We need a remote-controlled pan/tilt head for box cameras with motor zoom lenses, hung from the ceiling in lecture halls and council chambers. Right now installers use outdoor units that are too big and too heavy. Figure on 2,000 a year, for a professional product at a middle price. We're a small electronics maker with a machine shop and hand assembly. I can pay for tools for a few big shapes, but not for a die for every small flat piece.

Camera, lens and cable weigh 3.8 kg. Cameras are up to 80 mm wide, centred on two 1/4-20 threads 20 mm apart across the lens axis, with a hole for a 5 mm guide pin midway between them and 14 mm along. The longest lens sweeps a 200 mm radius about the tilt axis. Lenses differ, so installers need at least 30 mm of fore-and-aft shift, and even then the weight may sit 50 mm off the tilt axis. Pan ±150° at 30°/s and tilt ±95° at 25°/s. Presets must come back within ±3 arcminutes, and the picture mustn't sag when the power goes off.

With the camera level, nothing of the head may hang more than 330 mm below the ceiling, and it should weigh under 4 kg without the camera. It bolts up with four M6 on 65 x 113 mm, plus a separate M8 safety bolt 15 and 74 mm from the centre. One 12 V, 3 A adapter feeds everything, and camera and lens take 1.7 A of that. It needs RS-422, RS-232 and the usual video connections, and the building's cables must stay still while it moves. Dry indoor rooms only.

## Design

**What the camera asks of the two axes**

The payload weighs 3.8 x 9.81 = 37 N. At 50 mm off the tilt axis that is 1.9 N·m. The arm and plate add about 0.2, so the tilt drive must hold and lift 2.1 N·m. Pan carries no weight moment, because its axis is upright. It only has to accelerate the load and beat friction. The lens needs 200 mm of free swing, so the tilt axis must hang more than 200 mm below the ceiling, yet everything has to end at 330 mm.

**One arm beside the head, not a fork below it**

A fork under the pan joint would balance the camera on the pan axis. But the lens would then swing beneath the pan body. A base of about 115 mm plus 200 mm of swing puts the tilt axis at 315 mm, and a camera seat 43 mm lower breaks the limit.

So the camera goes beside the head on a single flat arm. The tilt axis lies 220.5 mm below the ceiling, which leaves the lens 20 mm. The arm reaches 78.5 mm lower, to 299 mm. The camera's centre stands 122 mm from the pan axis, so an 80 mm camera clears the plate's upright lip by 5 mm. The price is bending in the pan joint. With the weight also 50 mm off the tilt axis, it hangs 132 mm from the pan axis: 37 N x 0.132 m = 4.9 N·m.

**The pan motor rides in the head**

The base has to hold the building's sockets and their boards. A worm drive with its motor in line is about 113 mm long, and the base is 93 mm long inside. The head has 120 mm. The pan wheel is therefore fixed to the base's spindle, and the pan motor turns with the head as its worm walks round the wheel. Both axes can then share one bracket, worm, end plug and motor plate.

**A worm that moves the load and holds it**

Behind the motor's gearhead, a spur or belt drive would need more stages and a brake. A one-start worm of module 0.8 gives the rest of the ratio in one mesh. Pan has 60 teeth: 300 rpm / 60 = 5 rpm, or 30°/s. The same wheel on tilt would have a 25 mm radius, and the cover leaves about 22 mm, so tilt has 48 teeth and a 200 rpm gearhead.

With greased bronze on polished steel I expect an efficiency of 0.42. After 20 N·mm of drag, pan gives (130 - 20) x 60 x 0.42 = 2.8 N·m and tilt (200 - 20) x 48 x 0.42 = 3.6 N·m. I rate them at 2.4 and 3.0. Tilt still lifts 2.1 N·m if the efficiency falls to 0.25. At the tilt peak of 6 N·m the worm's thrust is 6 / 0.0192 = 312 N, carried by angular contact bearings.

The lead angle is 4.6°, so a well-run-in worm might creep back. A 25 N spring presses an acetal pad on the far bearing's inner ring and adds about 20 N·mm.

For presets, each bracket slides on two dowels against a set screw until 0.02 mm of play is left. That is 2.9 arcminutes on the pan wheel and 3.6 on the tilt wheel. Presets are approached from one side, so most of it drops out.

**Two bearing cartridges**

The pan spindle is hollow for the cables, and its size follows from that: an 18 mm bore and 30 mm bearing seats. The bearings stand 35 mm apart, so the payload's moment loads each with 4.9 / 0.035 = 140 N. On tilt, two 20 mm bearings stand 26 mm apart, and the load overhangs the outer one by 79.5 mm. The payload alone puts about 151 and 114 N on them. On both axes a lock nut clamps inner rings, spacer and wheel in one stack. A hardened pin in each wheel meets a lug on the bearing carrier 5° beyond the travel.

**Video past the pan joint**

A slip ring would turn without end, but 300° doesn't need that, and several video channels through sliding contacts would be costly. Three bundles run through the spindle instead. They lie in a flat spiral of two turns in the base, with 490 mm free between clips. Even if all the motion became twist, that is 150 / 0.49 = about 310° a metre. No internal cable crosses the tilt joint, because the camera's cable plugs into the head's end.

**Arm and camera plate**

The arm is 6 mm aluminium plate, laser-cut. With the camera level, 37 N acts 56.5 mm from its mid-plane and gives 2.1 N·m. Across the lower hub screws that makes about 5 MPa. Thirteen tapped holes at 10 mm pitch take the camera plate's two screws, 80 mm apart, in five places: 40 mm of shift.

The camera plate is die-cast, with a 3.5 mm shelf. Even without its ribs the shelf would see 37 x 43 / 171 = 9 MPa at the root. Both alloys yield above 150.

**Which shapes earn a tool**

At 2,000 a year four shapes earn a casting die or mould: base, head housing and camera plate as A380 die castings, and the cover as an ABS moulding. They get draft and rounded inside corners. Only seats, bores, pads and holes are machined. The housing carries both bearing carriers and both drives, so one casting holds the two axes square to each other, and the cover carries only two lamp lenses. Panels, flags and motor plates are laser-cut sheet, since a stamping die for each wouldn't pay. Spindle, shaft, carriers, worms and nuts are turned, and the wheels are bronze, hobbed with a tool of the worm's form.

**Sharing three amps**

Camera and lens take 1.7 A and the logic 0.2 A. That leaves 1.1 A for both motors, exactly their two rated currents of 0.55 A. The controller holds them to that sum, so only one axis at a time can have its peak torque. Gear motors, couplings, bearings, sensors and sockets are bought.

**Building and servicing it**

Worm drives and the pan cartridge are built on the bench. The cartridge goes into the housing, then the pan wheel, then the pan drive, which is gauged and tightened. The tilt carrier, shaft and drive follow. The base is bolted to the spindle through its open end, then the harness is threaded and clipped. Panels with their boards, main board, cover and arm come last.

Four screws free the cover and expose the main board, the pan drive above it and the tilt drive behind it. The harness's clip in the base is reached through the open end, with the unit down.

**Check against the brief**

- Payload of 3.8 kg, 50 mm off axis: met by calculation; 2.1 N·m against 3.0 rated.
- Travel and speed: met; ±150° at 30°/s and ±95° at 25°/s.
- Presets within ±3 arcminutes: to be tested. Half the play is 1.4 and 1.8 at each wheel's tightest place; run-out adds to it elsewhere.
- No sag without power: to be tested. It holds while friction on the worm stays above about 0.04.
- Lens swing of 200 mm: met against the ceiling, with 20 mm left. The building's cables leave the base sideways, so the installer must keep them out of the lens's sweep.
- Camera width of 80 mm: met, 5 mm clear of the lip. Shift of 30 mm: met, with 40.
- Depth of 330 mm: met, at 299.
- Mass under 4 kg: 3.5 kg estimated, to be weighed.
- 12 V, 3 A: the sum comes to exactly 3.0 A and relies on the controller's limit, so it must be measured.
- Ceiling bolts: met, with 6.7 mm holes on 65 x 113 mm. Camera threads: met, 20 mm apart with the pin 14 mm along. Connections: met, with RJ45 for RS-422, a serial socket for RS-232, and BNC and 1394 for video. The building's cables plug into the fixed base.
- Safety bolt: its plate is fitted, but its tab is too weak as drawn, and a drop onto it must be tested. The base hangs from that plate by four M3 screws, 6 mm deep in ribs 6.4 mm wide, which must catch the 3.5 + 3.8 = 7.3 kg of head and camera over people's heads. I allow ten times the weight for the jerk, 7.3 x 9.81 x 10 = 716 N, and it may all come on one screw. An M2 screw of class 4.8 is good for only 2.07 x 310 = 640 N, an M3 for 5.03 x 310 = 1560 N. The M3 heads need 1.9 mm of plate, so it is 2 mm steel. Its tab is 16 mm wide and reaches 30 mm sideways to the bolt. A fall pulls across its thickness, 28 mm out from the plate: 716 x 28 / 10.7 = about 1900 MPa, far above the steel's 270. It will fold, so it must be made thicker or braced, and worked out again before release.
- Price: not costed; parts, labour and the four tools must be priced before release.

Besides the safety tab, three weak spots stay open. There is no slip clutch, so turning an axis by hand can damage it: both axes need one, or the buyer must be asked whether a warning will do. The arm has no dowel and relies on the friction of four M4 screws, and their even pattern lets it be fitted a quarter-turn out; hub and arm need an off-centre dowel. The harness's life in twist still has to be proved, for a number of turns the buyer has yet to name.

design.py (build123d, millimetres) builds the pieces and their assembly, and ends with product, the parts list, where each made piece names the folder of its shop programs. Its other words: bodies: what moves as one, the first standing still; joins: how the copies of a body hold; joints: a tree, each at 0 in the pose drawn; couples: gears, screws, belts and cables; cables: drawn only; order: each copy with the way it comes from, and how far; show: about six seconds of the product at work; stands: false if it is held, hung or bolted down; mounted: what a wall, door or bench holds; carries: the load of its use; yearly: how many are made in a year; spec: the ratings, loads, sizes and flows of such a product; drives: what moves each axis; tools: tool points with their payload. Part 1 of 3:

FILE: design.py
"""Indoor pan/tilt head for a box camera, hung by its flange.

Base, head and what they carry are laid out in the unit's frame: Z along the pan axis from the mounting face, Y along the tilt axis
toward the arm, X toward the head's sockets. HUNG turns that frame over. What turns with a worm wheel is laid out about the wheel's middle.
"""
import functools
import math

from build123d import *


CEILING = 341.2  # the mounting face above the lowest point
PAN_RANGE, TILT_RANGE = 150, 95
TILT = 88.5
TILT_Z = 220.5
PITCH = {2: 0.4, 2.5: 0.45, 3: 0.5, 4: 0.7}
CLEAR = {2: 2.4, 2.5: 2.9, 3: 3.4, 4: 4.5}
LEAD_IN = 0.4

# Base
FLANGE, FLANGE_T, FLANGE_R, FLANGE_EDGE = (80, 128), 10, 4, 2.5
FLANGE_RELIEF = (52, 122)
BOLTS, BOLT_D = (65, 113), 6.7  # for M6 bolts
BODY, BODY_H, BODY_R, BODY_BLEND = (80, 101), 85, 8, 1.5
BASE_DRAFT = 0.6
STEPS, STEP_H, STEP_IN, BASE_H, BASE_EDGE = 8, 3, 0.5, 111, 3
NECK_D, NECK_H = 69.5, 115.5
POCKET, POCKET_R, POCKET_DEPTH = [(32, 42), (5, 42), (32, 20)], 2.5, 9
EYE, EYE_HOLE, EYE_AT = (6, 60, 19), 4, (54, 14)
ROOM, ROOM_R, ROOM_H, ROOM_DRAFT = (70.4, 93.4), 6, 98, 0.8
CUP_D, CUP_MOUTH_D, CUP_STEP_Z, CUP_FLOOR_Z, CUP_FLOOR_T, CUP_WALL = 50, 61, 109.5, 88, 5, 3.5
MOAT_R, MOAT_Z, MOAT_BAY = 32.2, 106.5, (14, 85)
PLATE_RIB_W, PLATE_RIB_END = 6.4, 36.3
ANCHOR_R, ANCHOR_TURN, ANCHOR_Z, ANCHOR_RIB_W = 41.5, 250, 68.5, 6.4  # the screw of the harness's clip
PANEL_T, PANEL_R, PANEL_GAP, PANEL_SINK = 1.2, 3, 0.3, 1.6
BASE_PANEL, BASE_PANEL_Z, BASE_PANEL_SCREWS = (83.4, 57.4), 32.5, (78, 52)
BASE_WINDOW, WINDOW_CUT = (77.5, 47), 5.5
SAFETY, SAFETY_T, SAFETY_R, SAFETY_SCREWS = (69, 92), 2, 8, (52.6, 79)
TAB_W, TAB_X, TAB_HOLE, TAB_HOLE_D = 16, -15, (15, 74), 8.5  # for an M8 bolt
STOCK = 0.5  # left on castings where they are machined
CAST_R = 1  # in the castings' inside corners

# Sockets on the panels: (Y, Z)
SOCKET_DEPTH, SOCKET_FEET = 15, 1  # from the back of a base panel to its board
BNC_D, BNC_PITCH, BNC_COLLAR, BNC_SCREW, BNC_PEG = 9.6, 18, 13.8, 5, 6  # BNC to IEC 61169-8
TWIN_BODY, TWIN_FOOT = (BNC_PITCH + 14.6, 18), 3  # a twin BNC block, and the foot at each of its corners
REAR_BNC, FRONT_BNC, SDI_OUT, SDI_SCREW = [(17.5, 41.5), (-18.5, 41.5)], (19.5, 22.5), (-27.5, 36.5), (4.5, 7.5)
FIREWIRE, FIREWIRE_AT = (8.4, 12.8), (24.8, 21.8)  # IEEE 1394, 6-way
RJ45, RJ45_AT = (16.2, 14), (8, 22.4)  # 8P8C jack
TERMINAL, TERMINAL_AT, TERMINAL_PITCH = (26.4, 13.2), (-17, 22), 5
SERIAL, SERIAL_AT, SERIAL_SCREWS = (28.4, 8.4), (-19.5, 19), 33
BASE_BOARD, BOARD_T = (68, 45), 1.6
LENS_AT, FILTER_AT, SDI_IN, SDI_SCREWS = (22.5, 139), (22, 173), (22, 155.7), 12.7
LENS_PINS, FILTER_PINS = [(9, 3.1), (3, 1.1)], [(6, 3.6)]  # count, radius
LENS_SOCKET, FILTER_SOCKET = (14, 12.5, 6.8, 11, LENS_PINS), (16, 14.5, 9.3, 13, FILTER_PINS)  # flange, barrel, height, thread, pins
DSUB_AT, DSUB_POSTS, DSUB_SHELL = (4.7, 152.2), 33.3, (8.4, 24.6)  # D-sub shell size A
DSUB_PINS = [(x, 2.1 * (k - (count - 1) / 2)) for x, count in ((-2, 10), (0, 9), (2, 10)) for k in range(count)]
HEAD_SOCKET_DEPTH = 12
HEAD_BOARD, HEAD_BOARD_AT = (32, 47), (14.5, 155)

# Head and cover
HEAD_X, HEAD_Z, FLAT_Y, BACK_Y = (-40, 90), (120, 245), 40, -44.5
HEAD_R, HEAD_EDGE, CREASE_R, BULGE_Z, BULGE_R = 20, 4, 9, 160, 208
HEAD_DRAFT, PART_Y = 0.7, 36
COLLAR_D, COLLAR_Z = 68, 117.5
COLLAR_GROOVE = (54, 62)
SEAM_Z, SEAM_Y, SEAM_R, SEAM_DRAFT, SEAM_GAP = (127.5, 188), (-9, 30), 2, 1, 0.25
COVER_T, LIP_H, LIP_GAP, HEAD_WALL, FLOOR_Z = 2.3, 2.5, 0.2, 5, 128.4
COVER_SCREWS, LUG_IN, LUG_W = [(-20, 132.5), (25.7, 192.7)], 7, 8.5
TALLY, TALLY_HOLE, LED_HOLE = (14.7, TILT_Z), 5, 3.1
BADGE, BADGE_Z = (44, 7.5, 1.8), 149
HEAD_PANEL, HEAD_PANEL_AT, HEAD_PANEL_SCREWS = (38.6, 57.6), (14.7, 154.6), (33, 52.2)
HEAD_WINDOW, HEAD_WINDOW_AT = (34.6, 51), (14.7, 156.5)
RECESS, RECESS_AT = (51.5, 32, 0.3), (60, 140)
LABEL, LABEL_R, LABEL_AT = (63, 63, 0.25), 1, (-2, 155.5)
PILLARS, PILLAR_H, BOSS_Y, BOSS_D = [(-17, 168), (67, 168), (53, 232.5), (-29, 213)], 40, 24, 8.5
CLIP_AT, CLIP_D, CLIP_REACH, SPOT_FACE_D = (30, 167), 8, 10, 9  # the clips squeeze the harness's three bundles
MAIN_BOARD_X, MAIN_BOARD_Z, MAIN_BOARD_R, SHAFT_HOLE_D = (-34, 81), (164, 238), 15, 14
CELL_AT, CELL_NOTCH = (36, 229.5), (14, 6.5)

# Worm drives
MODULE, WORM_D, WORM_L, PRESSURE = 0.8, 10, 16, 20
BACKLASH = 0.02  # as set by the mesh screw: 2.9 arcminutes of pan and 3.6 of tilt
LEAD = math.pi * MODULE
HELIX = math.degrees(math.atan(MODULE / WORM_D))
PAN_TEETH, TILT_TEETH, WHEEL_W, RIM = 60, 48, 8, 1  # beside the throat the rim stands so far over the pitch circle
GASH_STOCK, HOB_D = 0.4, WORM_D + 0.6  # gashing leaves the teeth so much thicker; the finishing hob is a little larger than the worm
PAN_CD, TILT_CD = ((MODULE * teeth + WORM_D) / 2 for teeth in (PAN_TEETH, TILT_TEETH))
WORM_H, FOOT_T, POST_W = 20, 7, 20
WORM_BEARING, WORM_SEAT_X, WORM_NECK_D, WORM_END = (6, 15, 5), 14.5, 7.6, (4, 25.5)  # angular contact, face to face: 312 N of peak thrust load them to 0.25 C0
FAR_POST_X, POST_GAP_X, NEAR_POST_X, PLATE_FACE_X = -26.5, 15.6, 20.5, 33
FOOT_Y, SCALLOP_R = (-11.5, 13, 19), 25.9
BRACKET_SLOTS, SLOT_PLAY = [(-11, -7.6), (11, -7.6), (26, 14.5)], 0.5
GUIDE_X, GUIDE_YS, GUIDE_DOWEL, GUIDE_SUNK, GUIDE_GROOVE = -22.5, (-7, 6), (3, 8), 4.5, (3.03, 4)  # the bracket slides into mesh on two dowels
MESH_SCREW = (3, 12)
PLUG_THREAD, PLUG_PITCH, PLUG_L, PLUG_NOSE = 16, 0.75, 10.2, 2
DRAG_PAD, DRAG_EARS = (6.2, 9.4, 1.5), (11.4, 2.2)
DRAG_WIRE, DRAG_SPRING_D, DRAG_COILS, DRAG_FREE, DRAG_FITTED = 0.9, 9, 2.5, 11, 6  # 25 N, so about 20 N mm on the worm; the payload turns it back with 15 at the most
MOTOR_PLATE, MOTOR_PLATE_T = [(-11.5, 0.6), (13, 0.6), (21, 24), (37, 24), (37, 35), (-11.5, 35)], 2
PLATE_SCREWS, PLATE_DOWELS, MOTOR_HOLE = [(-3.5, 4), (5.5, 4)], [(-8.5, 4), (10.5, 4)], 2.7
SMALL_DOWEL, SMALL_SUNK, DOWEL_FIT = (2, 6), 4, 0.02  # a dowel is so much tight in one piece and loose in the other
DOWEL_PLAY = 0.2  # the second dowel of a pair has so much room each way in its slot, and the clocking dowel so much in its hole
GEARHEAD, MOTOR_CAN, ENCODER, MOTOR_PCD, MOTOR_BOSS, MOTOR_SHAFT = (22, 17), (17, 25), (13, 6), 17, 12, 8.5
COUPLING, COUPLING_X, COUPLING_SCREW, FLAT = (10, 12.5), 20, 2.8, 1.5
SENSOR_Y, SENSOR_REACH, SENSOR_SCREWS, SENSOR_LEAD = 26.6, 15.5, 13, 3
PAN_SEAT_Z = 128

# Spindles and wheels, about the wheel's middle
HUB_H, FLAG_T, FLAG_R, KEY, KEY_DEPTH = 9, 1, 21, (3, 10), (1.8, 1.4)
STOP_PIN, STOP_Z, LUG_Z, OVERRUN = (3, 10), -5.8, -4.5, 5
STOP_HOLE = STOP_PIN[0] - DOWEL_FIT
CARRIER_END = -9.5
NUT_PITCH, NUT_H, SPANNER_HOLE, SPANNER_ANGLES, LOCK_SCREW = 1, 5, (3, 2.2), (90, 180, 270), (3, 4)
NUT_Z = HUB_H + FLAG_T
SHAFT_TOP = NUT_Z + NUT_H
PAN_BEARING, PAN_SPAN, PAN_WHEEL_BORE, PAN_HUBS, PAN_NUT_D = (30, 42, 7), 35, 25, (39, 33), 33
SPINDLE_BORE, SPINDLE_FLANGE, SPINDLE_SPIGOT, SPINDLE_PCD = 18, (46, 6), (24, CUP_FLOOR_T), 38
SPINDLE_SCREWS = (45, 135, 225, 305)  # uneven, so that it goes in one way only
PAN_CARRIER_D, PAN_CARRIER_FLANGE, PAN_CARRIER_PCD = 47, (59, 4), 53
PAN_CARRIER_SCREWS = (45, 135, 225, 310)
TILT_BEARING, TILT_SPAN, TILT_WHEEL_BORE, TILT_HUBS, TILT_NUT_D = (20, 32, 7), 26, 16, (29, 23.5), 24
TILT_CARRIER_FLANGE, TILT_CARRIER_PCD, TILT_CARRIER_SCREWS, TILT_PAD_Y = (55, 5), 48, (30, 150, 270), 33.5
CLOCK_DOWEL = (5.5, -23.5)  # in one lug, so that the tilt carrier goes in one way only
SHAFT_HEAD, PRESS, SLIP = (24, 2.5), 0.03, 0.02
BEARING_FIT = 0.01  # inner rings are so much tight (k5, with C3 clearance); outer rings have SLIP (G7) and are bedded in removable retaining compound
PAN_JOURNAL, TILT_JOURNAL, WORM_JOURNAL = PAN_BEARING[0] + BEARING_FIT, TILT_BEARING[0] + BEARING_FIT, WORM_BEARING[0] + BEARING_FIT / 2
BOSS_OUT_D, HUB_D, HUB_NECK, HUB_Y, HUB_PCD = 40, 43, (35, 1), (46, 62.5), 33
TILT_NOSE_D = BOSS_OUT_D - 0.4  # its paint passes the housing's bore
TILT_CARRIER_FLAT, COUNTERBORE = BOSS_OUT_D / 2 + 0.2, (6.2, 3.2)

# Arm and camera plate
ARM_T, ARM_LENGTH, ARM_DROP, ARM_SLOPE, ARM_CORNERS = 6, 121.5, 78.5, 31, (4, 10)
ROW_DROP, ROW_START, ROW_PITCH, ROW_HOLES, WIRE_HOLE = 60.5, -6.5, 10, 13, (27, -3)
PLATE_HOLE, PLATE_BOLTED = 6, (-4, 4)  # the arm hole under the plate's middle, and the two that take its screws
SEAT_DROP, SPACER = 43, (88, 24, 6)
CHEEK, PLATE_LIP, SHELF = (94, 4.5, 26), (88, 2.5, 10), (84, 65.5, 3.5)
RIB_T, RIB_H, RIB_TIP_H, RIB_KNEE, CROSS_RIB_Y, SHORT_RIB_X = 3, 10.5, 5, 30, 26.5, 12
RIB_PAD = (7, 0.7)  # the ejectors' pads where the ribs cross
PLATE_DRAFT = 0.5
CAMERA_THREAD, CAMERA_PITCH = 6.35, 1.27  # 1/4-20 UNC to ISO 1222
CAMERA_HOLES = [(side * x, y) for side in (-1, 1) for x, y in ((10, 57.5), (10, 37.5), (30, 37.5), (31, 57.5))] + [(0, 47.5)]
PIN_HOLES = [(side * x, 47.5) for side in (-1, 1) for x in (24, 15.5)]
PAD, PAD_R, PAD_Y = (76, 33, 1), 1, 47.5
PAD_HOLES = [(6.8, at) for at in CAMERA_HOLES] + [(5.4, at) for at in PIN_HOLES]
CAMERA_PROJECTION = 4.5
CAMERA_WASHER_T, CAMERA_SCREW_HEAD, CAMERA_SCREW_BACK = 1.6, (12, 6), 3.7  # backed off, each screw rests in the plate's thread
CAMERA_GRIP = SHELF[2] + 2 * CAMERA_WASHER_T
CAMERA_SCREW, CAMERA_SCREW_WAIST = CAMERA_GRIP + PAD[2] + CAMERA_PROJECTION, (4.6, CAMERA_GRIP + 0.2)
GUIDE_PIN = (5, 6)
WIRE_D, CAMERA_CABLE_D = 1.2, 8

# Board sockets, 2 mm pitch, from 14 ways in two rows: name, ways, place, turn. Their solder tails keep clear of the sockets on a board's other face
HEADER_PITCH, HEADER_H, MATED_H, HEADER_WAYS = 2, 6, 8, (16, 14, 12, 6, 3, 2)
MAIN_HEADERS = {"harness": (16, (47, 186), 270), "link": (14, (59.5, 186), 270), "pan motor": (6, (75, 181), 90), "tilt motor": (6, (75, 200), 90),
                "pan sensor": (3, (39, 171), 0), "tilt sensor": (3, (75, 214), 90), "rear lamp": (2, (67, 224), 0), "front lamp": (2, (-25, 224), 90)}
REAR_HEADERS = {"harness": (16, (-23, 13), 0), "video": (12, (18.5, 12.7), 0), "serial": (6, (-4.5, 12.7), 0)}
FRONT_HEADERS = {"video": (6, (14, 38), 0), "serial": (6, (-6, 38), 0)}
HEAD_HEADERS = {"rear video": (12, (12.5, 147), 90), "front video": (6, (23, 147.3), 0), "link": (14, (7.5, 175.3), 180)}
LOOP_TURNS, LOOP_PITCH = 2, 8  # the harness's spiral in the base

PAN_WHEEL_Z = PAN_SEAT_Z + WORM_H
TILT_WHEEL_Y = BOSS_Y - WORM_H
BOARD_Y = BOSS_Y - PILLAR_H
ARM_Z = TILT_WHEEL_Y - HUB_Y[1] - ARM_T
PLATE_X = ROW_START + (PLATE_HOLE - 1) * ROW_PITCH
PLATE_HOLES = [k * ROW_PITCH for k in range(-4, 5) if k]
BASE_PANEL_X = BODY[0] / 2 - PANEL_SINK + PANEL_T
MID_X = sum(HEAD_X) / 2
X, Y, Z = Vector(1, 0, 0), Vector(0, 1, 0), Vector(0, 0, 1)
UP = (Align.CENTER, Align.CENTER, Align.MIN)
DOWN = (Align.CENTER, Align.CENTER, Align.MAX)


def tan(degrees):
    return math.tan(math.radians(degrees))


def polar(d, degrees):
    return d / 2 * math.cos(math.radians(degrees)), d / 2 * math.sin(math.radians(degrees))


def corners(size, at=(0, 0)):
    return [(at[0] + a * size[0] / 2, at[1] + b * size[1] / 2) for a in (-1, 1) for b in (-1, 1)]


def facing(at, out, x_dir=None):
    """A place whose Z points along out."""
    out = Vector(out)
    return Location(Plane(origin=at, x_dir=x_dir or (Y if abs(out.X) > 0.9 else X), z_dir=out))


def head_side(side, inset=0.0):
    """X of the head's end (side -1 or 1) at the parting, so far inside its skin."""
    return HEAD_X[side > 0] - side * inset


def cover_x(side, y):
    return head_side(side, (PART_Y - y) * tan(HEAD_DRAFT))


def turned(profile):
    """A solid of revolution about Z from (diameter, z) corners."""
    with BuildPart() as part:
        with BuildSketch(Plane.XZ):
            Polygon(*[(d / 2, z) for d, z in profile], align=None)
        revolve(axis=Axis.Z)
    return part.part


def drafted(outline, plane, height, angle):
    """A prism on the plane whose walls lean in by the angle."""
    with BuildPart() as part:
        with BuildSketch(plane):
            add(outline)
        extrude(amount=height)
        draft([f for f in part.faces() if abs(f.normal_at().dot(plane.z_dir)) < 0.01], plane, angle)
    return part.part


def rounded(size, radius, at=(0, 0)):
    with BuildSketch() as outline:
        with Locations(at):
            RectangleRounded(*size, radius)
    return outline.sketch


def outline_of(points, radius):
    with BuildSketch() as outline:
        area = sum(a[0] * b[1] - b[0] * a[1] for a, b in zip(points, points[1:] + points[:1]))
        Polygon(*(points if area > 0 else points[::-1]), align=None)
        fillet(outline.vertices(), radius)
    return outline.sketch


def drill_depth(size, depth):
    return depth + 1.6 * PITCH[size]


def tapped(holes):
    """The room of tapped holes, each (mouth, way in, size, depth of thread)."""
    rooms = []
    for at, way, size, depth in holes:
        core, deep = size - PITCH[size], drill_depth(size, depth)
        rooms.append(facing(at, way) * turned([(0, -0.3), (size, -0.3), (size, depth), (core, depth), (core, deep), (0, deep + 0.3 * core)]))
    return rooms


def dowel_holes(holes):
    """The room of blind reamed holes, each (mouth, way in, diameter, depth); the drill goes on under the dowel."""
    rooms = []
    for at, way, d, depth in holes:
        core, deep = pilot_drill(d, depth)
        rooms.append(facing(at, way) * turned([(0, -0.3), (d, -0.3), (d, depth), (core, depth), (core, deep), (0, deep + 0.3 * core)]))
    return rooms


def pilot_drill(d, depth):
    return round(d) - 0.15, depth + 0.5


def countersink_d(size):
    return 2.24 * size


def countersunk(size, depth):
    """The room of a countersunk screw whose head lies in z = 0."""
    top, hole = countersink_d(size), CLEAR[size]
    return turned([(0, 0.3), (top + 0.6, 0.3), (hole, (hole - top) / 2), (hole, -depth), (0, -depth)])


# ---------------------------------------------------------------- base

def base_panel_plane(side, x=BASE_PANEL_X):
    return Plane(origin=(side * x, 0, 0), x_dir=Y * side, z_dir=X * side)


def base_opening(side):
    """Recess and window for a panel."""
    floor = base_panel_plane(side, BASE_PANEL_X - PANEL_T)
    (w, h), cut = [s / 2 for s in BASE_WINDOW], WINDOW_CUT
    half = [(w - cut, -h), (w, cut - h), (w, h - cut), (w - cut, h)]
    with BuildPart() as opening:
        add(drafted(rounded([s + 2 * PANEL_GAP for s in BASE_PANEL], PANEL_R + PANEL_GAP, (0, BASE_PANEL_Z)), floor, 30, -3))
        add(drafted(outline_of([(k * y, BASE_PANEL_Z + k * z) for k in (1, -1) for y, z in half], 2), floor.offset(-6), 7, -2))
    return opening.part


ANCHOR = (*polar(2 * ANCHOR_R, ANCHOR_TURN), ANCHOR_Z)


@functools.cache
def base_room():
    """What the core leaves free inside the base."""
    with BuildPart() as room:
        add(drafted(rounded(ROOM, ROOM_R), Plane.XY, ROOM_H, ROOM_DRAFT))
        fillet(room.faces().sort_by(Axis.Z)[-1].edges(), 2 * CAST_R)
        with Locations((0, 0, ROOM_H - 1)):
            Cone(MOAT_R, MOAT_R - 0.5, MOAT_Z - ROOM_H + 1, align=UP)
        add(drafted(rounded(MOAT_BAY, 3), Plane.XY.offset(ROOM_H - 1), MOAT_Z - ROOM_H + 1, 3))
        floor, wall = CUP_FLOOR_Z - CUP_FLOOR_T, CUP_D + 2 * CUP_WALL
        add(turned([(0, floor), (wall - 4, floor), (wall - 1.5, floor + 1.3), (wall, MOAT_Z + 1), (0, MOAT_Z + 1)]), mode=Mode.SUBTRACT)
        fillet(room.faces().sort_by(Axis.Z)[-1].edges(), CAST_R)
        for x, y in corners(SAFETY_SCREWS):
            rib = rounded((PLATE_RIB_W, 16), PLATE_RIB_W / 2 - 0.1, (x, math.copysign(PLATE_RIB_END + 8, y)))
            add(drafted(rib, Plane.XY.offset(SAFETY_T), ROOM_H, -BASE_DRAFT), mode=Mode.SUBTRACT)
        rib = rounded((ANCHOR_RIB_W, 16), ANCHOR_RIB_W / 2 - 0.1, (ANCHOR[0], ANCHOR[1] + ANCHOR_RIB_W / 2 - 8))
        add(drafted(rib, Plane.XY.offset(ANCHOR_Z), ROOM_H, -BASE_DRAFT), mode=Mode.SUBTRACT)
    return room.part


def flange_relief():
    """The channel for the safety tab and the cores of the bolt holes. The flange is relieved between its bolts."""
    with BuildPart() as relief:
        with Locations((TAB_X, ROOM[1] / 2 + 10)):
            Box(TAB_W + 1, 24, SAFETY_T + 0.1, align=UP)
        add(drafted(rounded(FLANGE_RELIEF, 2), Plane.XY, SAFETY_T + 0.1, 5))
        with GridLocations(*BOLTS, 2, 2):
            Cone(BOLT_D / 2 - 0.1, BOLT_D / 2 - 0.5, FLANGE_T, align=UP)
    return relief.part


def body_blend():
    """The cove between flange and body; it runs out before the flange's rounded edge."""
    with BuildPart() as blend:
        Box(FLANGE[0] + 10, FLANGE[1], FLANGE_T, align=UP)
        add(drafted(rounded(BODY, BODY_R + 0.5), Plane.XY, 2 * FLANGE_T, BASE_DRAFT))
        fillet(blend.faces().filter_by(Axis.Z).sort_by(Axis.Z)[1].inner_wires()[0].edges(), BODY_BLEND)
        add(drafted(rounded((FLANGE[0] - 2 * FLANGE_EDGE + 1, FLANGE[1] - 10), FLANGE_R), Plane.XY.offset(FLANGE_T - 1), 3, 45), mode=Mode.INTERSECT)
    return blend.part


@functools.cache
def base_casting():
    top = [s - 2 * BODY_H * tan(BASE_DRAFT) for s in BODY]
    with BuildPart() as base:
        add(drafted(rounded(FLANGE, FLANGE_R), Plane.XY, FLANGE_T, BASE_DRAFT))
        fillet(base.faces().sort_by(Axis.Z)[-1].edges(), FLANGE_EDGE)
        add(drafted(rounded(BODY, BODY_R + 0.5), Plane.XY, BODY_H, BASE_DRAFT))
        add(body_blend())
        for k in range(1, STEPS + 1):
            z = BODY_H + (k - 1) * STEP_H
            step = rounded([s - 2 * k * STEP_IN for s in top], BODY_R - 0.4 * k)
            add(drafted(step, Plane.XY.offset(z), STEP_H if k < STEPS else BASE_H - z, 1.5))
        fillet(base.faces().sort_by(Axis.Z)[-1].edges(), BASE_EDGE)
        with Locations((0, 0, MOAT_Z)):
            Cone(NECK_D / 2, NECK_D / 2 - 0.25, NECK_H - MOAT_Z, align=UP)
        fillet(base.faces().sort_by(Axis.Z)[-1].edges(), 0.8)
        for a, b in corners((2, 2)):
            pocket = outline_of([(a * x, b * y) for x, y in POCKET], POCKET_R)
            add(drafted(pocket, Plane.XY.offset(BASE_H), -POCKET_DEPTH, -3), mode=Mode.SUBTRACT)
        with BuildPart() as eye:  # for a second safety wire
            add(drafted(rounded((EYE[0], 24), 0.3, (0, EYE[1] - 12)), Plane.XY.offset(FLANGE_T - 1), EYE[2] - FLANGE_T + 1, 1.5))
            split(bisect_by=Plane.XZ.offset(-ROOM[1] / 2 - 1), keep=Keep.BOTTOM)
        with BuildSketch(Plane.YZ) as nose:
            with Locations((EYE[1] + 0.1, EYE[2] + 0.1)):
                Rectangle(7, 7, align=Align.MAX)
            with Locations((EYE[1] - 7, EYE[2] - 7)):
                Circle(7, mode=Mode.SUBTRACT)
        extrude(amount=EYE[0], both=True, mode=Mode.SUBTRACT)
        add(base_room(), mode=Mode.SUBTRACT)
        floor, core = CUP_FLOOR_Z + STOCK, SPINDLE_SPIGOT[0] - 2 * STOCK
        add(turned([(0, NECK_H + 1), (CUP_MOUTH_D + 0.4, NECK_H + 1), (CUP_MOUTH_D - 0.3, CUP_STEP_Z), (CUP_D + 1, CUP_STEP_Z), (CUP_D - 0.5, floor + 1),
                    (CUP_D - 2.5, floor), (core, floor), (core - 0.6, floor - CUP_FLOOR_T - 1), (0, floor - CUP_FLOOR_T - 1)]), mode=Mode.SUBTRACT)
        add([base_opening(side) for side in (-1, 1)], mode=Mode.SUBTRACT)
        add(flange_relief(), mode=Mode.SUBTRACT)
    return base.part


BASE_TAPS = [((side * (BASE_PANEL_X - PANEL_T), y, z), X * -side, 2, 4.6) for side in (-1, 1) for y, z in corners(BASE_PANEL_SCREWS, (0, BASE_PANEL_Z))]
BASE_TAPS += [((x, y, SAFETY_T), Z, 3, 7.5) for x, y in corners(SAFETY_SCREWS)] + [(ANCHOR, Z, 3, 7.5)]
SPINDLE_SEAT_D = SPINDLE_FLANGE[0] + 1


def make_base():
    with BuildPart() as base:
        add(base_casting())
        with Locations((0, 0, CUP_FLOOR_Z)):
            Cylinder(SPINDLE_SEAT_D / 2, 2, align=UP, mode=Mode.SUBTRACT)
            CounterSinkHole(SPINDLE_SPIGOT[0] / 2, SPINDLE_SPIGOT[0] / 2 + 0.3, CUP_FLOOR_T + 1, 90)
            with Locations([polar(SPINDLE_PCD, a) for a in SPINDLE_SCREWS]):
                Hole(CLEAR[4] / 2, CUP_FLOOR_T + 1)
        with GridLocations(*BOLTS, 2, 2):
            Hole(BOLT_D / 2, FLANGE_T + 1)
        with Locations(facing((0, *EYE_AT), X)):
            Hole(EYE_HOLE / 2, EYE[0])
        add(tapped(BASE_TAPS), mode=Mode.SUBTRACT)
    return base.part


def make_safety_plate():
    """Closes the base; its tab takes a fifth bolt."""
    x, y = TAB_HOLE
    with BuildPart() as plate:
        with BuildSketch() as outline:
            with Locations((TAB_X, y + TAB_W / 2)):
                Rectangle(TAB_W, y, align=(Align.CENTER, Align.MAX))
            with Locations((TAB_X, y)):
                Rectangle(x - TAB_X, TAB_W, align=(Align.MIN, Align.CENTER))
            with Locations(TAB_HOLE):
                Circle(TAB_W / 2)
            fillet(outline.vertices().group_by(Axis.X)[0].sort_by(Axis.Y)[-1], SAFETY_R)
            fillet(outline.vertices().sort_by_distance((TAB_X + TAB_W / 2, y - TAB_W / 2))[0], 1)
            RectangleRounded(*SAFETY, SAFETY_R)
            with Locations([(TAB_X + side * (TAB_W / 2 + 0.8), SAFETY[1] / 2) for side in (-1, 1)]):
                SlotOverall(5, 1.6, rotation=90, mode=Mode.SUBTRACT)
            with Locations(TAB_HOLE):
                Circle(TAB_HOLE_D / 2, mode=Mode.SUBTRACT)
        extrude(amount=SAFETY_T)
        add([facing((*at, 0), -Z) * countersunk(3, 3) for at in corners(SAFETY_SCREWS)], mode=Mode.SUBTRACT)
    return plate.part


def panel_blank(size, screws, at):
    """A panel's outline in (Y, Z) of the unit."""
    with BuildSketch() as blank:
        with Locations(at):
            RectangleRounded(*size, PANEL_R)
            with GridLocations(*screws, 2, 2):
                Circle(CLEAR[2] / 2, mode=Mode.SUBTRACT)
    return blank.sketch


def twin_bnc_cutout(turn):
    with BuildSketch() as cutout:
        with GridLocations(BNC_PITCH, 0, 2, 1):
            Circle(BNC_COLLAR / 2 + 0.15)
        with Locations((0, -turn * BNC_SCREW)):
            Circle(CLEAR[3] / 2)
    return cutout.sketch


def make_rear_panel():
    with BuildPart() as panel:
        with BuildSketch():
            add(panel_blank(BASE_PANEL, BASE_PANEL_SCREWS, (0, BASE_PANEL_Z)))
            with Locations(REAR_BNC):
                add(twin_bnc_cutout(1), mode=Mode.SUBTRACT)
                with Locations((0, BNC_PEG)):
                    Circle(1.2, mode=Mode.SUBTRACT)
            for size, at in ((FIREWIRE, FIREWIRE_AT), (RJ45, RJ45_AT), (TERMINAL, TERMINAL_AT)):
                add(rounded([s + 0.5 for s in size], 0.4, at), mode=Mode.SUBTRACT)
        extrude(amount=PANEL_T)
    return panel.part


def make_front_panel():
    with BuildPart() as panel:
        with BuildSketch():
            add(panel_blank(BASE_PANEL, BASE_PANEL_SCREWS, (0, BASE_PANEL_Z)))
            with Locations(FRONT_BNC):
                add(twin_bnc_cutout(-1), mode=Mode.SUBTRACT)
            with Locations(SDI_OUT):
                Circle(5.9, mode=Mode.SUBTRACT)
                with Locations(SDI_SCREW):
                    Circle(CLEAR[2] / 2, mode=Mode.SUBTRACT)
            with Locations(SERIAL_AT):
                RectangleRounded(SERIAL[0] + 0.4, SERIAL[1] + 0.4, 0.4, mode=Mode.SUBTRACT)
                with GridLocations(SERIAL_SCREWS, 0, 2, 1):
                    Circle(1.1, mode=Mode.SUBTRACT)
        extrude(amount=PANEL_T)
    return panel.part


def make_blank_panel():
    with BuildPart() as panel:
        extrude(panel_blank(HEAD_PANEL, HEAD_PANEL_SCREWS, HEAD_PANEL_AT), PANEL_T)
    return panel.part


def make_head_panel():
    with BuildPart() as panel:
        with BuildSketch():
            add(panel_blank(HEAD_PANEL, HEAD_PANEL_SCREWS, HEAD_PANEL_AT))
            for at, socket in ((LENS_AT, LENS_SOCKET), (FILTER_AT, FILTER_SOCKET)):
                with Locations(at):
                    Circle(socket[3] / 2 + 0.15, mode=Mode.SUBTRACT)
            with Locations(SDI_IN):
                Circle(4.7, mode=Mode.SUBTRACT)
                with GridLocations(SDI_SCREWS, SDI_SCREWS, 2, 2):
                    Circle(CLEAR[3] / 2, mode=Mode.SUBTRACT)
            with Locations(DSUB_AT):
                RectangleRounded(11.2, 27, 1, mode=Mode.SUBTRACT)
                with GridLocations(0, DSUB_POSTS, 1, 2):
                    Circle(CLEAR[3] / 2, mode=Mode.SUBTRACT)
        extrude(amount=PANEL_T)
    return panel.part


# ---------------------------------------------------------------- head and cover

def head_outline(inset, bottom):
    """The head seen along the tilt axis, in (X, Z)."""
    with BuildSketch() as outline:
        with Locations((MID_X, bottom)):
            Rectangle(HEAD_X[1] - HEAD_X[0] - 2 * inset, HEAD_Z[1] - inset - bottom, align=(Align.CENTER, Align.MIN))
        fillet(outline.vertices().group_by(Axis.Y)[-1], HEAD_R - inset)
    return outline.sketch


def at_y(y):
    """The plane at that Y with (X, Z) as its axes; it looks toward the cover."""
    return Plane.XZ.offset(-y)


@functools.cache
def head_skin(inset=0.0):
    """The outside of head and cover as one solid, or a surface so far inside it."""
    length = HEAD_X[1] - HEAD_X[0] - 2 * inset
    with BuildPart() as bulge:
        with BuildSketch(Plane.XY.offset(BULGE_Z)) as section:
            with Locations((MID_X, BACK_Y + inset)):
                Rectangle(length, 40, align=(Align.CENTER, Align.MIN))
            fillet(section.vertices().group_by(Axis.Y)[0], HEAD_R - inset)
            with Locations((MID_X, BACK_Y + 30)):
                Rectangle(length + 10, 80, align=(Align.CENTER, Align.MIN))
        extrude(section.sketch, amount=-70)
        revolve(section.sketch, Axis((0, BACK_Y + BULGE_R, BULGE_Z), X), -60)
    with BuildPart() as skin:
        with BuildSketch(at_y(FLAT_Y)):
            add(head_outline(inset, HEAD_Z[0]))
        extrude(amount=90)
        draft([f for f in skin.faces() if abs(f.normal_at().Y) < 0.1 and f.normal_at().Z > -0.1], at_y(PART_Y), HEAD_DRAFT)
        add(bulge.part, mode=Mode.INTERSECT)
        walls = [f for f in skin.faces() if abs(f.normal_at().Y) < 0.02 and f.normal_at().Z > -0.1]
        fillet([e for f in walls for e in f.edges() if e.bounding_box().max.Y < 0], CREASE_R - inset)
        if not inset:
            fillet(skin.faces().sort_by(Axis.Y)[-1].edges() + skin.faces().sort_by(Axis.Z)[0].edges(), HEAD_EDGE)
    return skin.part


@functools.cache
def cover_side(back=0.0):
    """All that lies on the cover's side of the stepped seam, which is set back by so much."""
    (low, high), (near, far), slope = [z + back for z in SEAM_Z], [y - back for y in SEAM_Y], tan(SEAM_DRAFT)
    with BuildPart() as side:
        with BuildSketch(Plane.YZ.offset(-100)) as seam:
            Polygon((-100, low - (100 + BACK_Y) * slope), (near, low + (near - BACK_Y) * slope), (near, high - (far - near) * slope / 2),
                    (far, high + (far - near) * slope / 2), (far, 320), (-100, 320), align=None)
            fillet([v for v in seam.vertices() if v.X > -99 and v.Y < 300], SEAM_R)
        extrude(amount=250)
    return side.part


def head_opening(side):
    """Recess and window for a panel."""
    floor = Plane(origin=(head_side(side, PANEL_SINK), 0, 0), x_dir=Y * side, z_dir=X * side)
    (w, h), (y, z), cut = HEAD_WINDOW, HEAD_WINDOW_AT, WINDOW_CUT
    window = [(-w / 2, -h / 2), (w / 2, -h / 2), (w / 2, h / 2 - cut), (w / 2 - cut, h / 2), (cut - w / 2, h / 2), (-w / 2, h / 2 - cut)]
    with BuildPart() as opening:
        add(drafted(rounded([s + 2 * PANEL_GAP for s in HEAD_PANEL], PANEL_R + PANEL_GAP, (side * HEAD_PANEL_AT[0], HEAD_PANEL_AT[1])), floor, 30, -3))
        add(drafted(outline_of([(side * y + a, z + b) for a, b in window], 1), floor.offset(PANEL_SINK - LUG_IN - 0.8), LUG_IN, -2))
    return opening.part


PAN_DRIVE = Pos(0, -PAN_CD, PAN_SEAT_Z)
TILT_DRIVE = facing((0, BOSS_Y, TILT_Z - TILT_CD), -Y)
PAN_PADS = [(x, y - PAN_CD) for x, y in BRACKET_SLOTS]
TILT_PADS = [(x, TILT_Z - TILT_CD + y) for x, y in BRACKET_SLOTS]
TILT_GUIDES = [(GUIDE_X, TILT_Z - TILT_CD + y) for y in GUIDE_YS]
CARRIER_PADS = [(x, TILT_Z + z) for x, z in (polar(TILT_CARRIER_PCD, a) for a in TILT_CARRIER_SCREWS)]
CLOCK_PAD = (CLOCK_DOWEL[0], TILT_Z + CLOCK_DOWEL[1])
PADS = {BOSS_Y: PILLARS + TILT_PADS + TILT_GUIDES + [CLIP_AT], TILT_PAD_Y: CARRIER_PADS + [CLOCK_PAD]}  # by the Y of their faces


@functools.cache
def head_room():
    """What the core leaves free inside the head."""
    with BuildPart() as room:
        with BuildSketch(at_y(PART_Y)) as outline:
            with Locations((MID_X, FLOOR_Z + (PART_Y - BACK_Y) * tan(BASE_DRAFT))):
                Rectangle(HEAD_X[1] - HEAD_X[0] - 2 * HEAD_WALL, HEAD_Z[1] - FLOOR_Z - HEAD_WALL, align=(Align.CENTER, Align.MIN))
            fillet(outline.vertices().group_by(Axis.Y)[-1], HEAD_R - HEAD_WALL)
        extrude(amount=90)
        draft([f for f in room.faces() if abs(f.normal_at().Y) < 0.1], at_y(PART_Y), -BASE_DRAFT)
        fillet(room.faces().sort_by(Axis.Y)[-1].edges(), 0.8)
    return room.part


def boss(height):
    """Stands on the wall, z = 0, with a round foot."""
    root = BOSS_D / 2 + (height - 1) * tan(2)
    with BuildPart() as pad:
        Cylinder(root + CAST_R + 0.2, 1, align=DOWN)
        Cone(root, BOSS_D / 2, height, align=UP)
        fillet(pad.edges().filter_by(GeomType.CIRCLE).group_by(Axis.Z)[1].sort_by(SortBy.RADIUS)[0], CAST_R)
    return pad.part


def collar_core():
    core = PAN_CARRIER_D - 2 * STOCK
    with BuildPart() as steel:
        low, top, (inner, outer) = COLLAR_Z - 1, FLOOR_Z - 4, COLLAR_GROOVE
        add(turned([(inner, low), (outer, low), (outer - 0.8, top), (inner + 0.8, top)]))
        angles = [*PAN_CARRIER_SCREWS, math.degrees(math.atan2(*PAN_PADS[2][::-1]))]
        with Locations([(*polar((inner + outer) / 2, a), low) for a in angles]):  # bosses for the screws
            Cone(4, 4.4, top - low, align=UP, mode=Mode.SUBTRACT)
        add(turned([(0, low), (core, low), (core - 0.8, FLOOR_Z + 2), (0, FLOOR_Z + 2)]))
    return steel.part


@functools.cache
def head_casting():
    with BuildPart() as lip:  # the tongue inside the cover's edge, with the lugs for its screws and the ears for the lamps
        add(head_skin(COVER_T + LIP_GAP))
        add(cover_side(LIP_H), mode=Mode.SUBTRACT)
        split(bisect_by=Plane.XY.offset(HEAD_Z[0] + HEAD_EDGE + 1))
        split(bisect_by=at_y(PART_Y))
    with BuildPart() as lugs:
        for side in (-1, 1):
            for y, z in (*COVER_SCREWS, TALLY):
                reach = PART_Y - y + LUG_W / 2
                tip = rounded((8, LUG_W + (z < SEAM_Z[0] + LUG_W) * 3), 1, (head_side(side, LUG_IN - 4), z - (z < SEAM_Z[0] + LUG_W) * 1.5))
                add(drafted(tip, at_y(PART_Y - reach), -reach, BASE_DRAFT))
        add(head_skin(COVER_T + LIP_GAP), mode=Mode.INTERSECT)
    with BuildPart() as head:
        add(head_skin())
        add(cover_side(), mode=Mode.SUBTRACT)
        add(lip.part)
        add(head_room(), mode=Mode.SUBTRACT)
        add(lugs.part)
        for top, spots in PADS.items():
            with Locations([facing((x, PART_Y, z), -Y) for x, z in spots]):
                add(boss(PART_Y - top + STOCK))
        x, z = PILLARS[3]  # a web ties this pad to the wall
        add(drafted(rounded((x - HEAD_X[0] - 3, 7), 1, ((x + HEAD_X[0] + 3) / 2, z)), at_y(PART_Y + 1), PART_Y - BOSS_Y, 2))
        with Locations((0, 0, COLLAR_Z - STOCK)):
            Cone(COLLAR_D / 2 - 0.1, COLLAR_D / 2, HEAD_Z[0] - COLLAR_Z + STOCK + 0.5, align=UP)
        add(collar_core(), mode=Mode.SUBTRACT)
        core, mouth = BOSS_OUT_D - 2 * STOCK, BOSS_OUT_D + 2 * STOCK  # the carrier's lead-in is cast
        add(facing((0, PART_Y, TILT_Z), Y) * turned([(0, -10), (mouth + 0.3, -10), (mouth, 0), (core, 2 * STOCK), (core - 0.1, 5), (0, 5)]), mode=Mode.SUBTRACT)
        add([head_opening(side) for side in (-1, 1)], mode=Mode.SUBTRACT)
        with BuildSketch(at_y(FLAT_Y)):  # for a type plate
            add(rounded(RECESS[:2], 0.5, RECESS_AT))
        extrude(amount=RECESS[2], mode=Mode.SUBTRACT)
    return head.part


HEAD_TAPS = [((head_side(side, PANEL_SINK), y, z), X * -side, 2, 4.6) for side in (-1, 1) for y, z in corners(HEAD_PANEL_SCREWS, HEAD_PANEL_AT)]
HEAD_TAPS += [((cover_x(side, y) - side * (COVER_T + LIP_GAP), y, z), X * -side, 2.5, 5.6) for side in (-1, 1) for y, z in COVER_SCREWS]
HEAD_TAPS += [((*at, PAN_SEAT_Z), -Z, 3, 5.3) for at in PAN_PADS]
COLLAR_TAPS = [((*polar(PAN_CARRIER_PCD, a), COLLAR_Z), Z, 3, 7.5) for a in PAN_CARRIER_SCREWS]
BOSS_TAPS = [((x, BOSS_Y, z), Y, 3, 7.5) for x, z in PILLARS[2:] + TILT_PADS + [CLIP_AT]]
BOSS_TAPS += [((x, BOSS_Y, z), Y, 3, FLAT_Y - BOSS_Y + 1) for x, z in PILLARS[:2]]
GUIDE_HOLES = [((GUIDE_X, y - PAN_CD, PAN_SEAT_Z), -Z, GUIDE_DOWEL[0] - DOWEL_FIT, GUIDE_SUNK) for y in GUIDE_YS]
GUIDE_HOLES += [((x, BOSS_Y, z), Y, GUIDE_DOWEL[0] - DOWEL_FIT, GUIDE_SUNK) for x, z in TILT_GUIDES]
CLOCK_HOLE = ((CLOCK_PAD[0], TILT_PAD_Y, CLOCK_PAD[1]), Y, SMALL_DOWEL[0] + DOWEL_PLAY, SMALL_DOWEL[1] - SMALL_SUNK + 0.5)
PAN_SEAT_X, PAN_SEAT_Y, PAN_SEAT_R = (FAR_POST_X - 2, PLATE_FACE_X + 7), (-50, -PAN_CD + FOOT_Y[2] + 1), 6


def make_head_housing():
    with BuildPart() as head:
        add(head_casting())
        with Locations((0, 0, COLLAR_Z)):
            Cylinder(COLLAR_D, 2, align=DOWN, mode=Mode.SUBTRACT)
        with Locations(facing((0, 0, COLLAR_Z), -Z)):
            CounterSinkHole(PAN_CARRIER_D / 2, PAN_CARRIER_D / 2 + 0.3, FLOOR_Z + 2 - COLLAR_Z, 90)
        with BuildSketch(Plane.XY.offset(PAN_SEAT_Z)):  # seat of the pan drive
            add(rounded([b - a for a, b in (PAN_SEAT_X, PAN_SEAT_Y)], PAN_SEAT_R, (sum(PAN_SEAT_X) / 2, sum(PAN_SEAT_Y) / 2)))
        extrude(amount=6, mode=Mode.SUBTRACT)
        for top, spots in PADS.items():
            with Locations([facing((x, top, z), -Y) for x, z in spots]):
                Cylinder(SPOT_FACE_D / 2, 2, align=UP, mode=Mode.SUBTRACT)
        with Locations(facing((0, FLAT_Y, TILT_Z), Y)):
            Hole(BOSS_OUT_D / 2, FLAT_Y - TILT_PAD_Y + 1)
        with Locations([facing((x, FLAT_Y, z), Y) for x, z in CARRIER_PADS]):
            CounterBoreHole(CLEAR[3] / 2, COUNTERBORE[0] / 2, COUNTERBORE[1], FLAT_Y - TILT_PAD_Y + 1)
        with Locations([facing((head_side(side, LUG_IN / 2), *TALLY), X) for side in (-1, 1)]):
            Hole(LED_HOLE / 2, 5)
        add(tapped(HEAD_TAPS + COLLAR_TAPS + BOSS_TAPS) + dowel_holes(GUIDE_HOLES + [CLOCK_HOLE]), mode=Mode.SUBTRACT)
    return head.part


def cover_pins(side):
    """The room of the screw holes and the lamp hole in one end of the cover."""
    pins = [facing((cover_x(side, y), y, z), X * side) * countersunk(2.5, COVER_T + 0.5) for y, z in COVER_SCREWS]
    return pins + [facing((cover_x(side, TALLY[0]), *TALLY), X * side) * turned([(0, 0.3), (TALLY_HOLE, 0.3), (TALLY_HOLE, -COVER_T - 0.5), (0, -COVER_T - 0.5)])]


@functools.cache
def cover_outside():
    with BuildPart() as outside:
        add(head_skin())
        add(drafted(rounded(BADGE[:2], 1.5, (MID_X, BADGE_Z)), at_y(BACK_Y), BADGE[2], 10))
    return outside.part


@functools.cache
def cover_inside():
    with BuildPart() as inside:
        add(head_skin(COVER_T))
        add(drafted(rounded([s - 2 * COVER_T for s in BADGE[:2]], 1, (MID_X, BADGE_Z)), at_y(BACK_Y + COVER_T), BADGE[2], 5))
    return inside.part


def make_cover():
    with BuildPart() as cover:
        add(cover_outside())
        add(cover_side(SEAM_GAP), mode=Mode.INTERSECT)
        add(cover_inside(), mode=Mode.SUBTRACT)
        add(cover_pins(-1) + cover_pins(1), mode=Mode.SUBTRACT)
    return cover.part


def make_label():
    with BuildPart() as label:
        extrude(rounded(LABEL[:2], LABEL_R), LABEL[2])
    return label.part


# ---------------------------------------------------------------- spindles, carriers and wheels

def shoulder_d(bearing):
    """A shoulder that touches the inner ring only."""
    return bearing[0] + 3.5


def far_face(bearing, span):
    """Z of the outer face of the bearing that lies away from the wheel."""
    return -HUB_H - bearing[2] - span


def shaft_top(seat, wheel_bore):
    """Corners of a shaft from its near bearing seat to its threaded end."""
    step, relief, end, run_out = -HUB_H - 0.5, wheel_bore - 1.4 * NUT_PITCH, NUT_Z - 0.3, 2 * NUT_PITCH
    return [(seat, step - LEAD_IN), (seat - 2 * LEAD_IN, step), (wheel_bore - SLIP, step), (wheel_bore - SLIP, end - run_out), (relief, end - run_out),
            (relief, end), (wheel_bore, end), (wheel_bore, SHAFT_TOP - 0.7 * NUT_PITCH), (relief, SHAFT_TOP)]


def centre_hole(z, depth):
    return [(2 * depth * tan(30), z), (0, z - depth)]


SHAFT_CENTRE, WORM_CENTRE = 2.5, 1.5
KEY_SEAT_L, KEY_SEAT_W = KEY[1] + 0.2, KEY[0] - 0.02  # P9
TONGUE_SEAT_Z = HUB_H - 2 + KEY_SEAT_L / 2  # a second seat runs out through the thread and takes the flag's tongue


def key_seat(shaft_d, z):
    with BuildPart() as seat:
        with BuildSketch(Plane(origin=(shaft_d / 2 - KEY_DEPTH[0], 0, z), x_dir=Z, z_dir=X)):
            SlotOverall(KEY_SEAT_L, KEY_SEAT_W)
        extrude(amount=KEY[0])
    return seat.part


SPINDLE_FOOT = CUP_FLOOR_Z - PAN_WHEEL_Z


def spindle_profile():
    (flange, t), (spigot, h), foot, far = SPINDLE_FLANGE, SPINDLE_SPIGOT, SPINDLE_FOOT, far_face(PAN_BEARING, PAN_SPAN)
    outside = [(spigot - 0.8, foot - h), (spigot - SLIP, foot - h + LEAD_IN), (spigot - SLIP, foot), (flange, foot), (flange, foot + t), (shoulder_d(PAN_BEARING), foot + t),
               (shoulder_d(PAN_BEARING), far), (PAN_JOURNAL, far), *shaft_top(PAN_JOURNAL, PAN_WHEEL_BORE)]
    return outside, [(SPINDLE_BORE + 1, SHAFT_TOP), (SPINDLE_BORE, SHAFT_TOP - 0.5), (SPINDLE_BORE, foot - h + 1), (SPINDLE_BORE + 2, foot - h)]


def make_pan_spindle():
    with BuildPart() as spindle:
        add(turned(sum(spindle_profile(), [])))
        add([key_seat(PAN_WHEEL_BORE, z) for z in (0, TONGUE_SEAT_Z)], mode=Mode.SUBTRACT)
        with Locations([(*polar(SPINDLE_PCD, a), SPINDLE_FOOT) for a in SPINDLE_SCREWS]):
            Hole(2, SPINDLE_FLANGE[1] + 1)  # M4
    return spindle.part


HUB_Z = [TILT_WHEEL_Y - y for y in HUB_Y]
HUB_KEY_Z = (HUB_Z[0] + HUB_Z[1] + SHAFT_HEAD[1] + 0.5) / 2
SHAFT_SEATS = [(TILT_BEARING[0], HUB_KEY_Z), (TILT_WHEEL_BORE, 0), (TILT_WHEEL_BORE, TONGUE_SEAT_Z)]


def shaft_profile():
    (head, t), seat = SHAFT_HEAD, TILT_BEARING[0]
    end = HUB_Z[1] + 0.5
    return [(head - 0.8, end), (head, end + LEAD_IN), (head, end + t), (seat + PRESS, end + t), (seat + PRESS, HUB_Z[0] - 1.5), (TILT_JOURNAL, HUB_Z[0] - 1),
            *shaft_top(TILT_JOURNAL, TILT_WHEEL_BORE)]


def make_tilt_shaft():
    with BuildPart() as shaft:
        profile = shaft_profile()
        add(turned([(0, profile[0][1]), *profile, *centre_hole(SHAFT_TOP, SHAFT_CENTRE)]))
        add([key_seat(*seat) for seat in SHAFT_SEATS], mode=Mode.SUBTRACT)
    return shaft.part


def keyway(bore, z0, z1):
    return Solid.make_box(bore / 2 + KEY_DEPTH[1], KEY[0] + SLIP, z1 - z0, Plane((0, -(KEY[0] + SLIP) / 2, z0)))


def hub_profile():
    (near, far), bore, (neck, gap) = HUB_Z, TILT_BEARING[0], HUB_NECK
    outside = [(HUB_D - 0.6, far), (HUB_D, far + 0.3), (HUB_D, near - gap - 1.3), (HUB_D - 1.6, near - gap - 0.5), (neck, near - gap - 0.5), (neck, near - 0.4),
               (shoulder_d(TILT_BEARING), near - 0.4), (shoulder_d(TILT_BEARING), near)]
    floor = far + SHAFT_HEAD[1] + 0.5
    return outside, [(bore, near), (bore, floor + 0.6), (bore + 1.2, floor), (SHAFT_HEAD[0] + 0.4, floor), (SHAFT_HEAD[0] + 0.4, far)]


HUB_SCREWS = [polar(HUB_PCD, a) for a in (45, 135, 225, 315)]
HUB_TAPS = [((*at, HUB_Z[1]), Z, 4, 8) for at in HUB_SCREWS]

def make_tilt_hub():
    with BuildPart() as hub:
        add(turned(sum(hub_profile(), [])))
        add(keyway(TILT_BEARING[0], HUB_Z[1], HUB_Z[0]), mode=Mode.SUBTRACT)
        add(tapped(HUB_TAPS), mode=Mode.SUBTRACT)
    return hub.part


def carrier_profile(d, bearing, span, flange, flange_z, far_gap, nose=None):
    """Outside and inside corners of a bearing carrier. A nose, (diameter, z of its root), leads the pilot in."""
    seat, far, c = bearing[1] + SLIP, far_face(bearing, span), LEAD_IN
    end, rib = far - far_gap, bearing[1] - 3
    tip = [(nose[0] - 2 * c, end), (nose[0], end + c), nose, (d - SLIP, nose[1] + c)] if nose else [(d - SLIP - 2 * c, end), (d - SLIP, end + c)]
    outside = [*tip, (d - SLIP, flange_z), (flange[0], flange_z), (flange[0], flange_z + flange[1]),
               (d - SLIP, flange_z + flange[1]), (d - SLIP, LUG_Z - c), (d - SLIP - 2 * c, LUG_Z)]
    near = -HUB_H - bearing[2]
    return outside, [(seat + 2 * c, LUG_Z), (seat, LUG_Z - c), (seat, near), (rib, near), (rib, far + bearing[2]), (seat, far + bearing[2]), (seat, end + c), (seat + 2 * c, end)]


PAN_FLANGE_Z = COLLAR_Z - PAN_WHEEL_Z - PAN_CARRIER_FLANGE[1]
TILT_FLANGE_Z = TILT_WHEEL_Y - TILT_PAD_Y
PAN_CARRIER = (PAN_CARRIER_D, PAN_BEARING, PAN_SPAN, PAN_CARRIER_FLANGE, PAN_FLANGE_Z, 0.5)
TILT_CARRIER = (BOSS_OUT_D, TILT_BEARING, TILT_SPAN, TILT_CARRIER_FLANGE, TILT_FLANGE_Z, 0, (TILT_NOSE_D, TILT_WHEEL_Y - FLAT_Y))
CLOCK_SEAT = ((*CLOCK_DOWEL, TILT_FLANGE_Z), Z, SMALL_DOWEL[0] - DOWEL_FIT)


def stop_sweep(travel, seat_d):
    """Half the angle that the stop pin needs free."""
    return travel + OVERRUN + math.degrees(math.asin(STOP_PIN[0] / seat_d))


def stop_relief(middle, half):
    """What is cut from a carrier's rim, leaving the stop lug."""
    with BuildPart() as relief:
        with Locations(Pos(0, 0, CARRIER_END) * Rot(0, 0, middle - half)):
            add(Solid.make_cylinder(35, 10, angle=2 * half))
    return relief.part


def make_pan_carrier():
    with BuildPart() as carrier:
        add(turned(sum(carrier_profile(*PAN_CARRIER), [])))
        add(stop_relief(180, stop_sweep(PAN_RANGE, PAN_BEARING[1])), mode=Mode.SUBTRACT)
        with Locations([(*polar(PAN_CARRIER_PCD, a), PAN_FLANGE_Z) for a in PAN_CARRIER_SCREWS]):
            Hole(CLEAR[3] / 2, PAN_CARRIER_FLANGE[1] + 1)
    return carrier.part


def make_tilt_carrier():
    with BuildPart() as carrier:
        add(turned(sum(carrier_profile(*TILT_CARRIER), [])))
        add(stop_relief(0, stop_sweep(TILT_RANGE, TILT_BEARING[1])), mode=Mode.SUBTRACT)
        with Locations((0, 0, TILT_FLANGE_Z - 1)):
            with PolarLocations(TILT_CARRIER_FLAT, 3, 90):  # three flats leave three lugs
                Box(10, 40, TILT_CARRIER_FLANGE[1] + 2, align=(Align.MIN, Align.CENTER, Align.MIN), mode=Mode.SUBTRACT)
        with Locations([(*polar(TILT_CARRIER_PCD, a), TILT_FLANGE_Z) for a in TILT_CARRIER_SCREWS]):
            Hole(1.5, TILT_CARRIER_FLANGE[1] + 1)  # M3
        with Locations(CLOCK_SEAT[0]):
            Hole(CLOCK_SEAT[2] / 2, TILT_CARRIER_FLANGE[1] + 1)
    return carrier.part


def spacer_sizes(bearing, span):
    return bearing[0] + 0.2, shoulder_d(bearing), span - bearing[2]


def spacer(bearing, span):
    """Ground in grades of 0.01 and chosen for the measured rib and bearings: the tight nut takes up their play, and its force goes through the spacer."""
    bore, d, length = spacer_sizes(bearing, span)
    with BuildPart() as sleeve:
        Cylinder(d / 2, length, align=UP)
        Hole(bore / 2)
        chamfer(sleeve.edges().filter_by(GeomType.CIRCLE), 0.2)
    return sleeve.part


def make_pan_spacer():
    return spacer(PAN_BEARING, PAN_SPAN)


def make_tilt_spacer():
    return spacer(TILT_BEARING, TILT_SPAN)


def wheel_profile(teeth, bore, hubs, bearing):
    tip, w, c = MODULE * teeth + 2 * RIM, WHEEL_W / 2, LEAD_IN
    outside = [(shoulder_d(bearing), -HUB_H), (shoulder_d(bearing), -HUB_H + 0.7), (hubs[0], -HUB_H + 0.7), (hubs[0], -w), (tip, -w), (tip, w), (hubs[1], w),
               (hubs[1], HUB_H - 0.3), (hubs[1] - 0.6, HUB_H)]
    return outside, [(bore + 2 * c, HUB_H), (bore, HUB_H - c), (bore, -HUB_H + c), (bore + 2 * c, -HUB_H)]


THROAT_R = WORM_D / 2 - MODULE  # about the worm's axis


def gap_flank(teeth, z, side):
    """Points of a flank, from root to rim, where gash or finishing hob cuts wider. In the plane at z each is a rack that rolls on the pitch circle."""
    pitch, hob, root, points = MODULE * teeth / 2, HOB_D / 2, 1.1 * MODULE, []
    advance, slope = hob * tan(HELIX), side * tan(PRESSURE)  # of the hob's thread: a radian, and along its flank
    for depth in (root - k * (root + RIM + 0.1) / 3 for k in range(4)):
        r = math.hypot(hob + depth, z)
        gash = z * tan(HELIX) + side * (LEAD / 2 - GASH_STOCK) / 2 - depth * slope, slope
        hobbed = advance * math.atan2(z, hob + depth) + side * (LEAD / 2 + BACKLASH) / 2 - (r - hob) * slope, advance * z / r ** 2 + slope * (hob + depth) / r
        along, lean = max(gash, hobbed, key=lambda rack: side * rack[0])
        contact = depth / lean  # where its normal meets the pitch point
        points.append(polar(2 * math.hypot(pitch - depth, contact), math.degrees(math.atan2(contact, pitch - depth) - (contact - along) / pitch)))
    return points


def tooth_gap(teeth):
    """The room between two teeth, on +X."""
    with BuildPart() as gap:
        for z in (k * (WHEEL_W / 2 + 0.1) / 4 for k in range(-4, 5)):
            rise, fall = (gap_flank(teeth, z, side) for side in (-1, 1))
            with BuildSketch(Plane.XY.offset(z)):
                with BuildLine():
                    Spline(*rise)
                    Line(rise[-1], fall[-1])
                    Spline(*fall[::-1])
                    SagittaArc(fall[0], rise[0], -math.dist(fall[0], rise[0]) / 4)
                make_face()
        loft()
    return gap.part


def worm_wheel(teeth, bore, hubs, bearing):
    """Throated: each tooth wraps the worm and bears on it along a line 4.5 long, two teeth at a time: 290 MPa at the tilt drive's rated torque."""
    gap = tooth_gap(teeth)
    with BuildPart() as wheel:
        add(turned(sum(wheel_profile(teeth, bore, hubs, bearing), [])))
        Torus((MODULE * teeth + WORM_D) / 2, THROAT_R, mode=Mode.SUBTRACT)
        add(keyway(bore, -HUB_H, HUB_H), mode=Mode.SUBTRACT)
        with Locations(facing((-hubs[0] / 2, 0, STOP_Z), -X)):
            Hole(STOP_HOLE / 2, (hubs[0] - bore) / 2 + 1)
        with PolarLocations(0, teeth, 180 / teeth):
            add(gap, mode=Mode.SUBTRACT, clean=False)
    return wheel.part


PAN_WHEEL = (PAN_TEETH, PAN_WHEEL_BORE, PAN_HUBS, PAN_BEARING)
TILT_WHEEL = (TILT_TEETH, TILT_WHEEL_BORE, TILT_HUBS, TILT_BEARING)


def make_pan_wheel():
    return worm_wheel(*PAN_WHEEL)


def make_tilt_wheel():
    return worm_wheel(*TILT_WHEEL)


def flag(bore, hub_d, keep):
    """A half disc: its edge is home, and the sensor tells which side of home the axis is on."""
    with BuildPart() as disc:
        with BuildSketch():
            Circle(FLAG_R)
            split(bisect_by=Plane.XZ, keep=keep)
            Circle(hub_d / 2)
            Circle(bore / 2 + 0.15, mode=Mode.SUBTRACT)
            with Locations((bore / 2 - KEY_DEPTH[0] + 0.3, 0)):  # tongue in the key seat
                Rectangle(KEY_DEPTH[0], KEY[0] - 0.2, align=(Align.MIN, Align.CENTER))
        extrude(amount=FLAG_T)
    return disc.part


def make_pan_flag():
    return flag(PAN_WHEEL_BORE, PAN_HUBS[1], Keep.TOP)


def make_tilt_flag():
    return flag(TILT_WHEEL_BORE, TILT_HUBS[1], Keep.BOTTOM)


def nut_profile(d):
    return [(d - 0.6, 0), (d, 0.3), (d, NUT_H - 0.3), (d - 0.6, NUT_H)]


def nut_hole(d, degrees):
    """The mouth of a radial hole, and the way into it."""
    return (*polar(d, degrees), NUT_H / 2), (*polar(-2, degrees), 0)


def lock_nut(bore, d):
    """Clamps inner rings, spacer, wheel and flag. A pin spanner turns it, and a brass-tipped screw locks it on the thread."""
    pin, depth = SPANNER_HOLE
    with BuildPart() as ring_nut:
        add(turned([(bore, 0), *nut_profile(d), (bore, NUT_H)]))
        add([facing(*nut_hole(d, a), Z) * turned([(0, -1), (pin, -1), (pin, depth), (0, depth + 0.3 * pin)]) for a in SPANNER_ANGLES], mode=Mode.SUBTRACT)
        with Locations(facing((d / 2, 0, NUT_H / 2), X)):
            Hole(LOCK_SCREW[0] / 2, d / 2)  # M3
    return ring_nut.part


def make_pan_lock_nut():
    return lock_nut(PAN_WHEEL_BORE, PAN_NUT_D)


def make_tilt_lock_nut():
    return lock_nut(TILT_WHEEL_BORE, TILT_NUT_D)
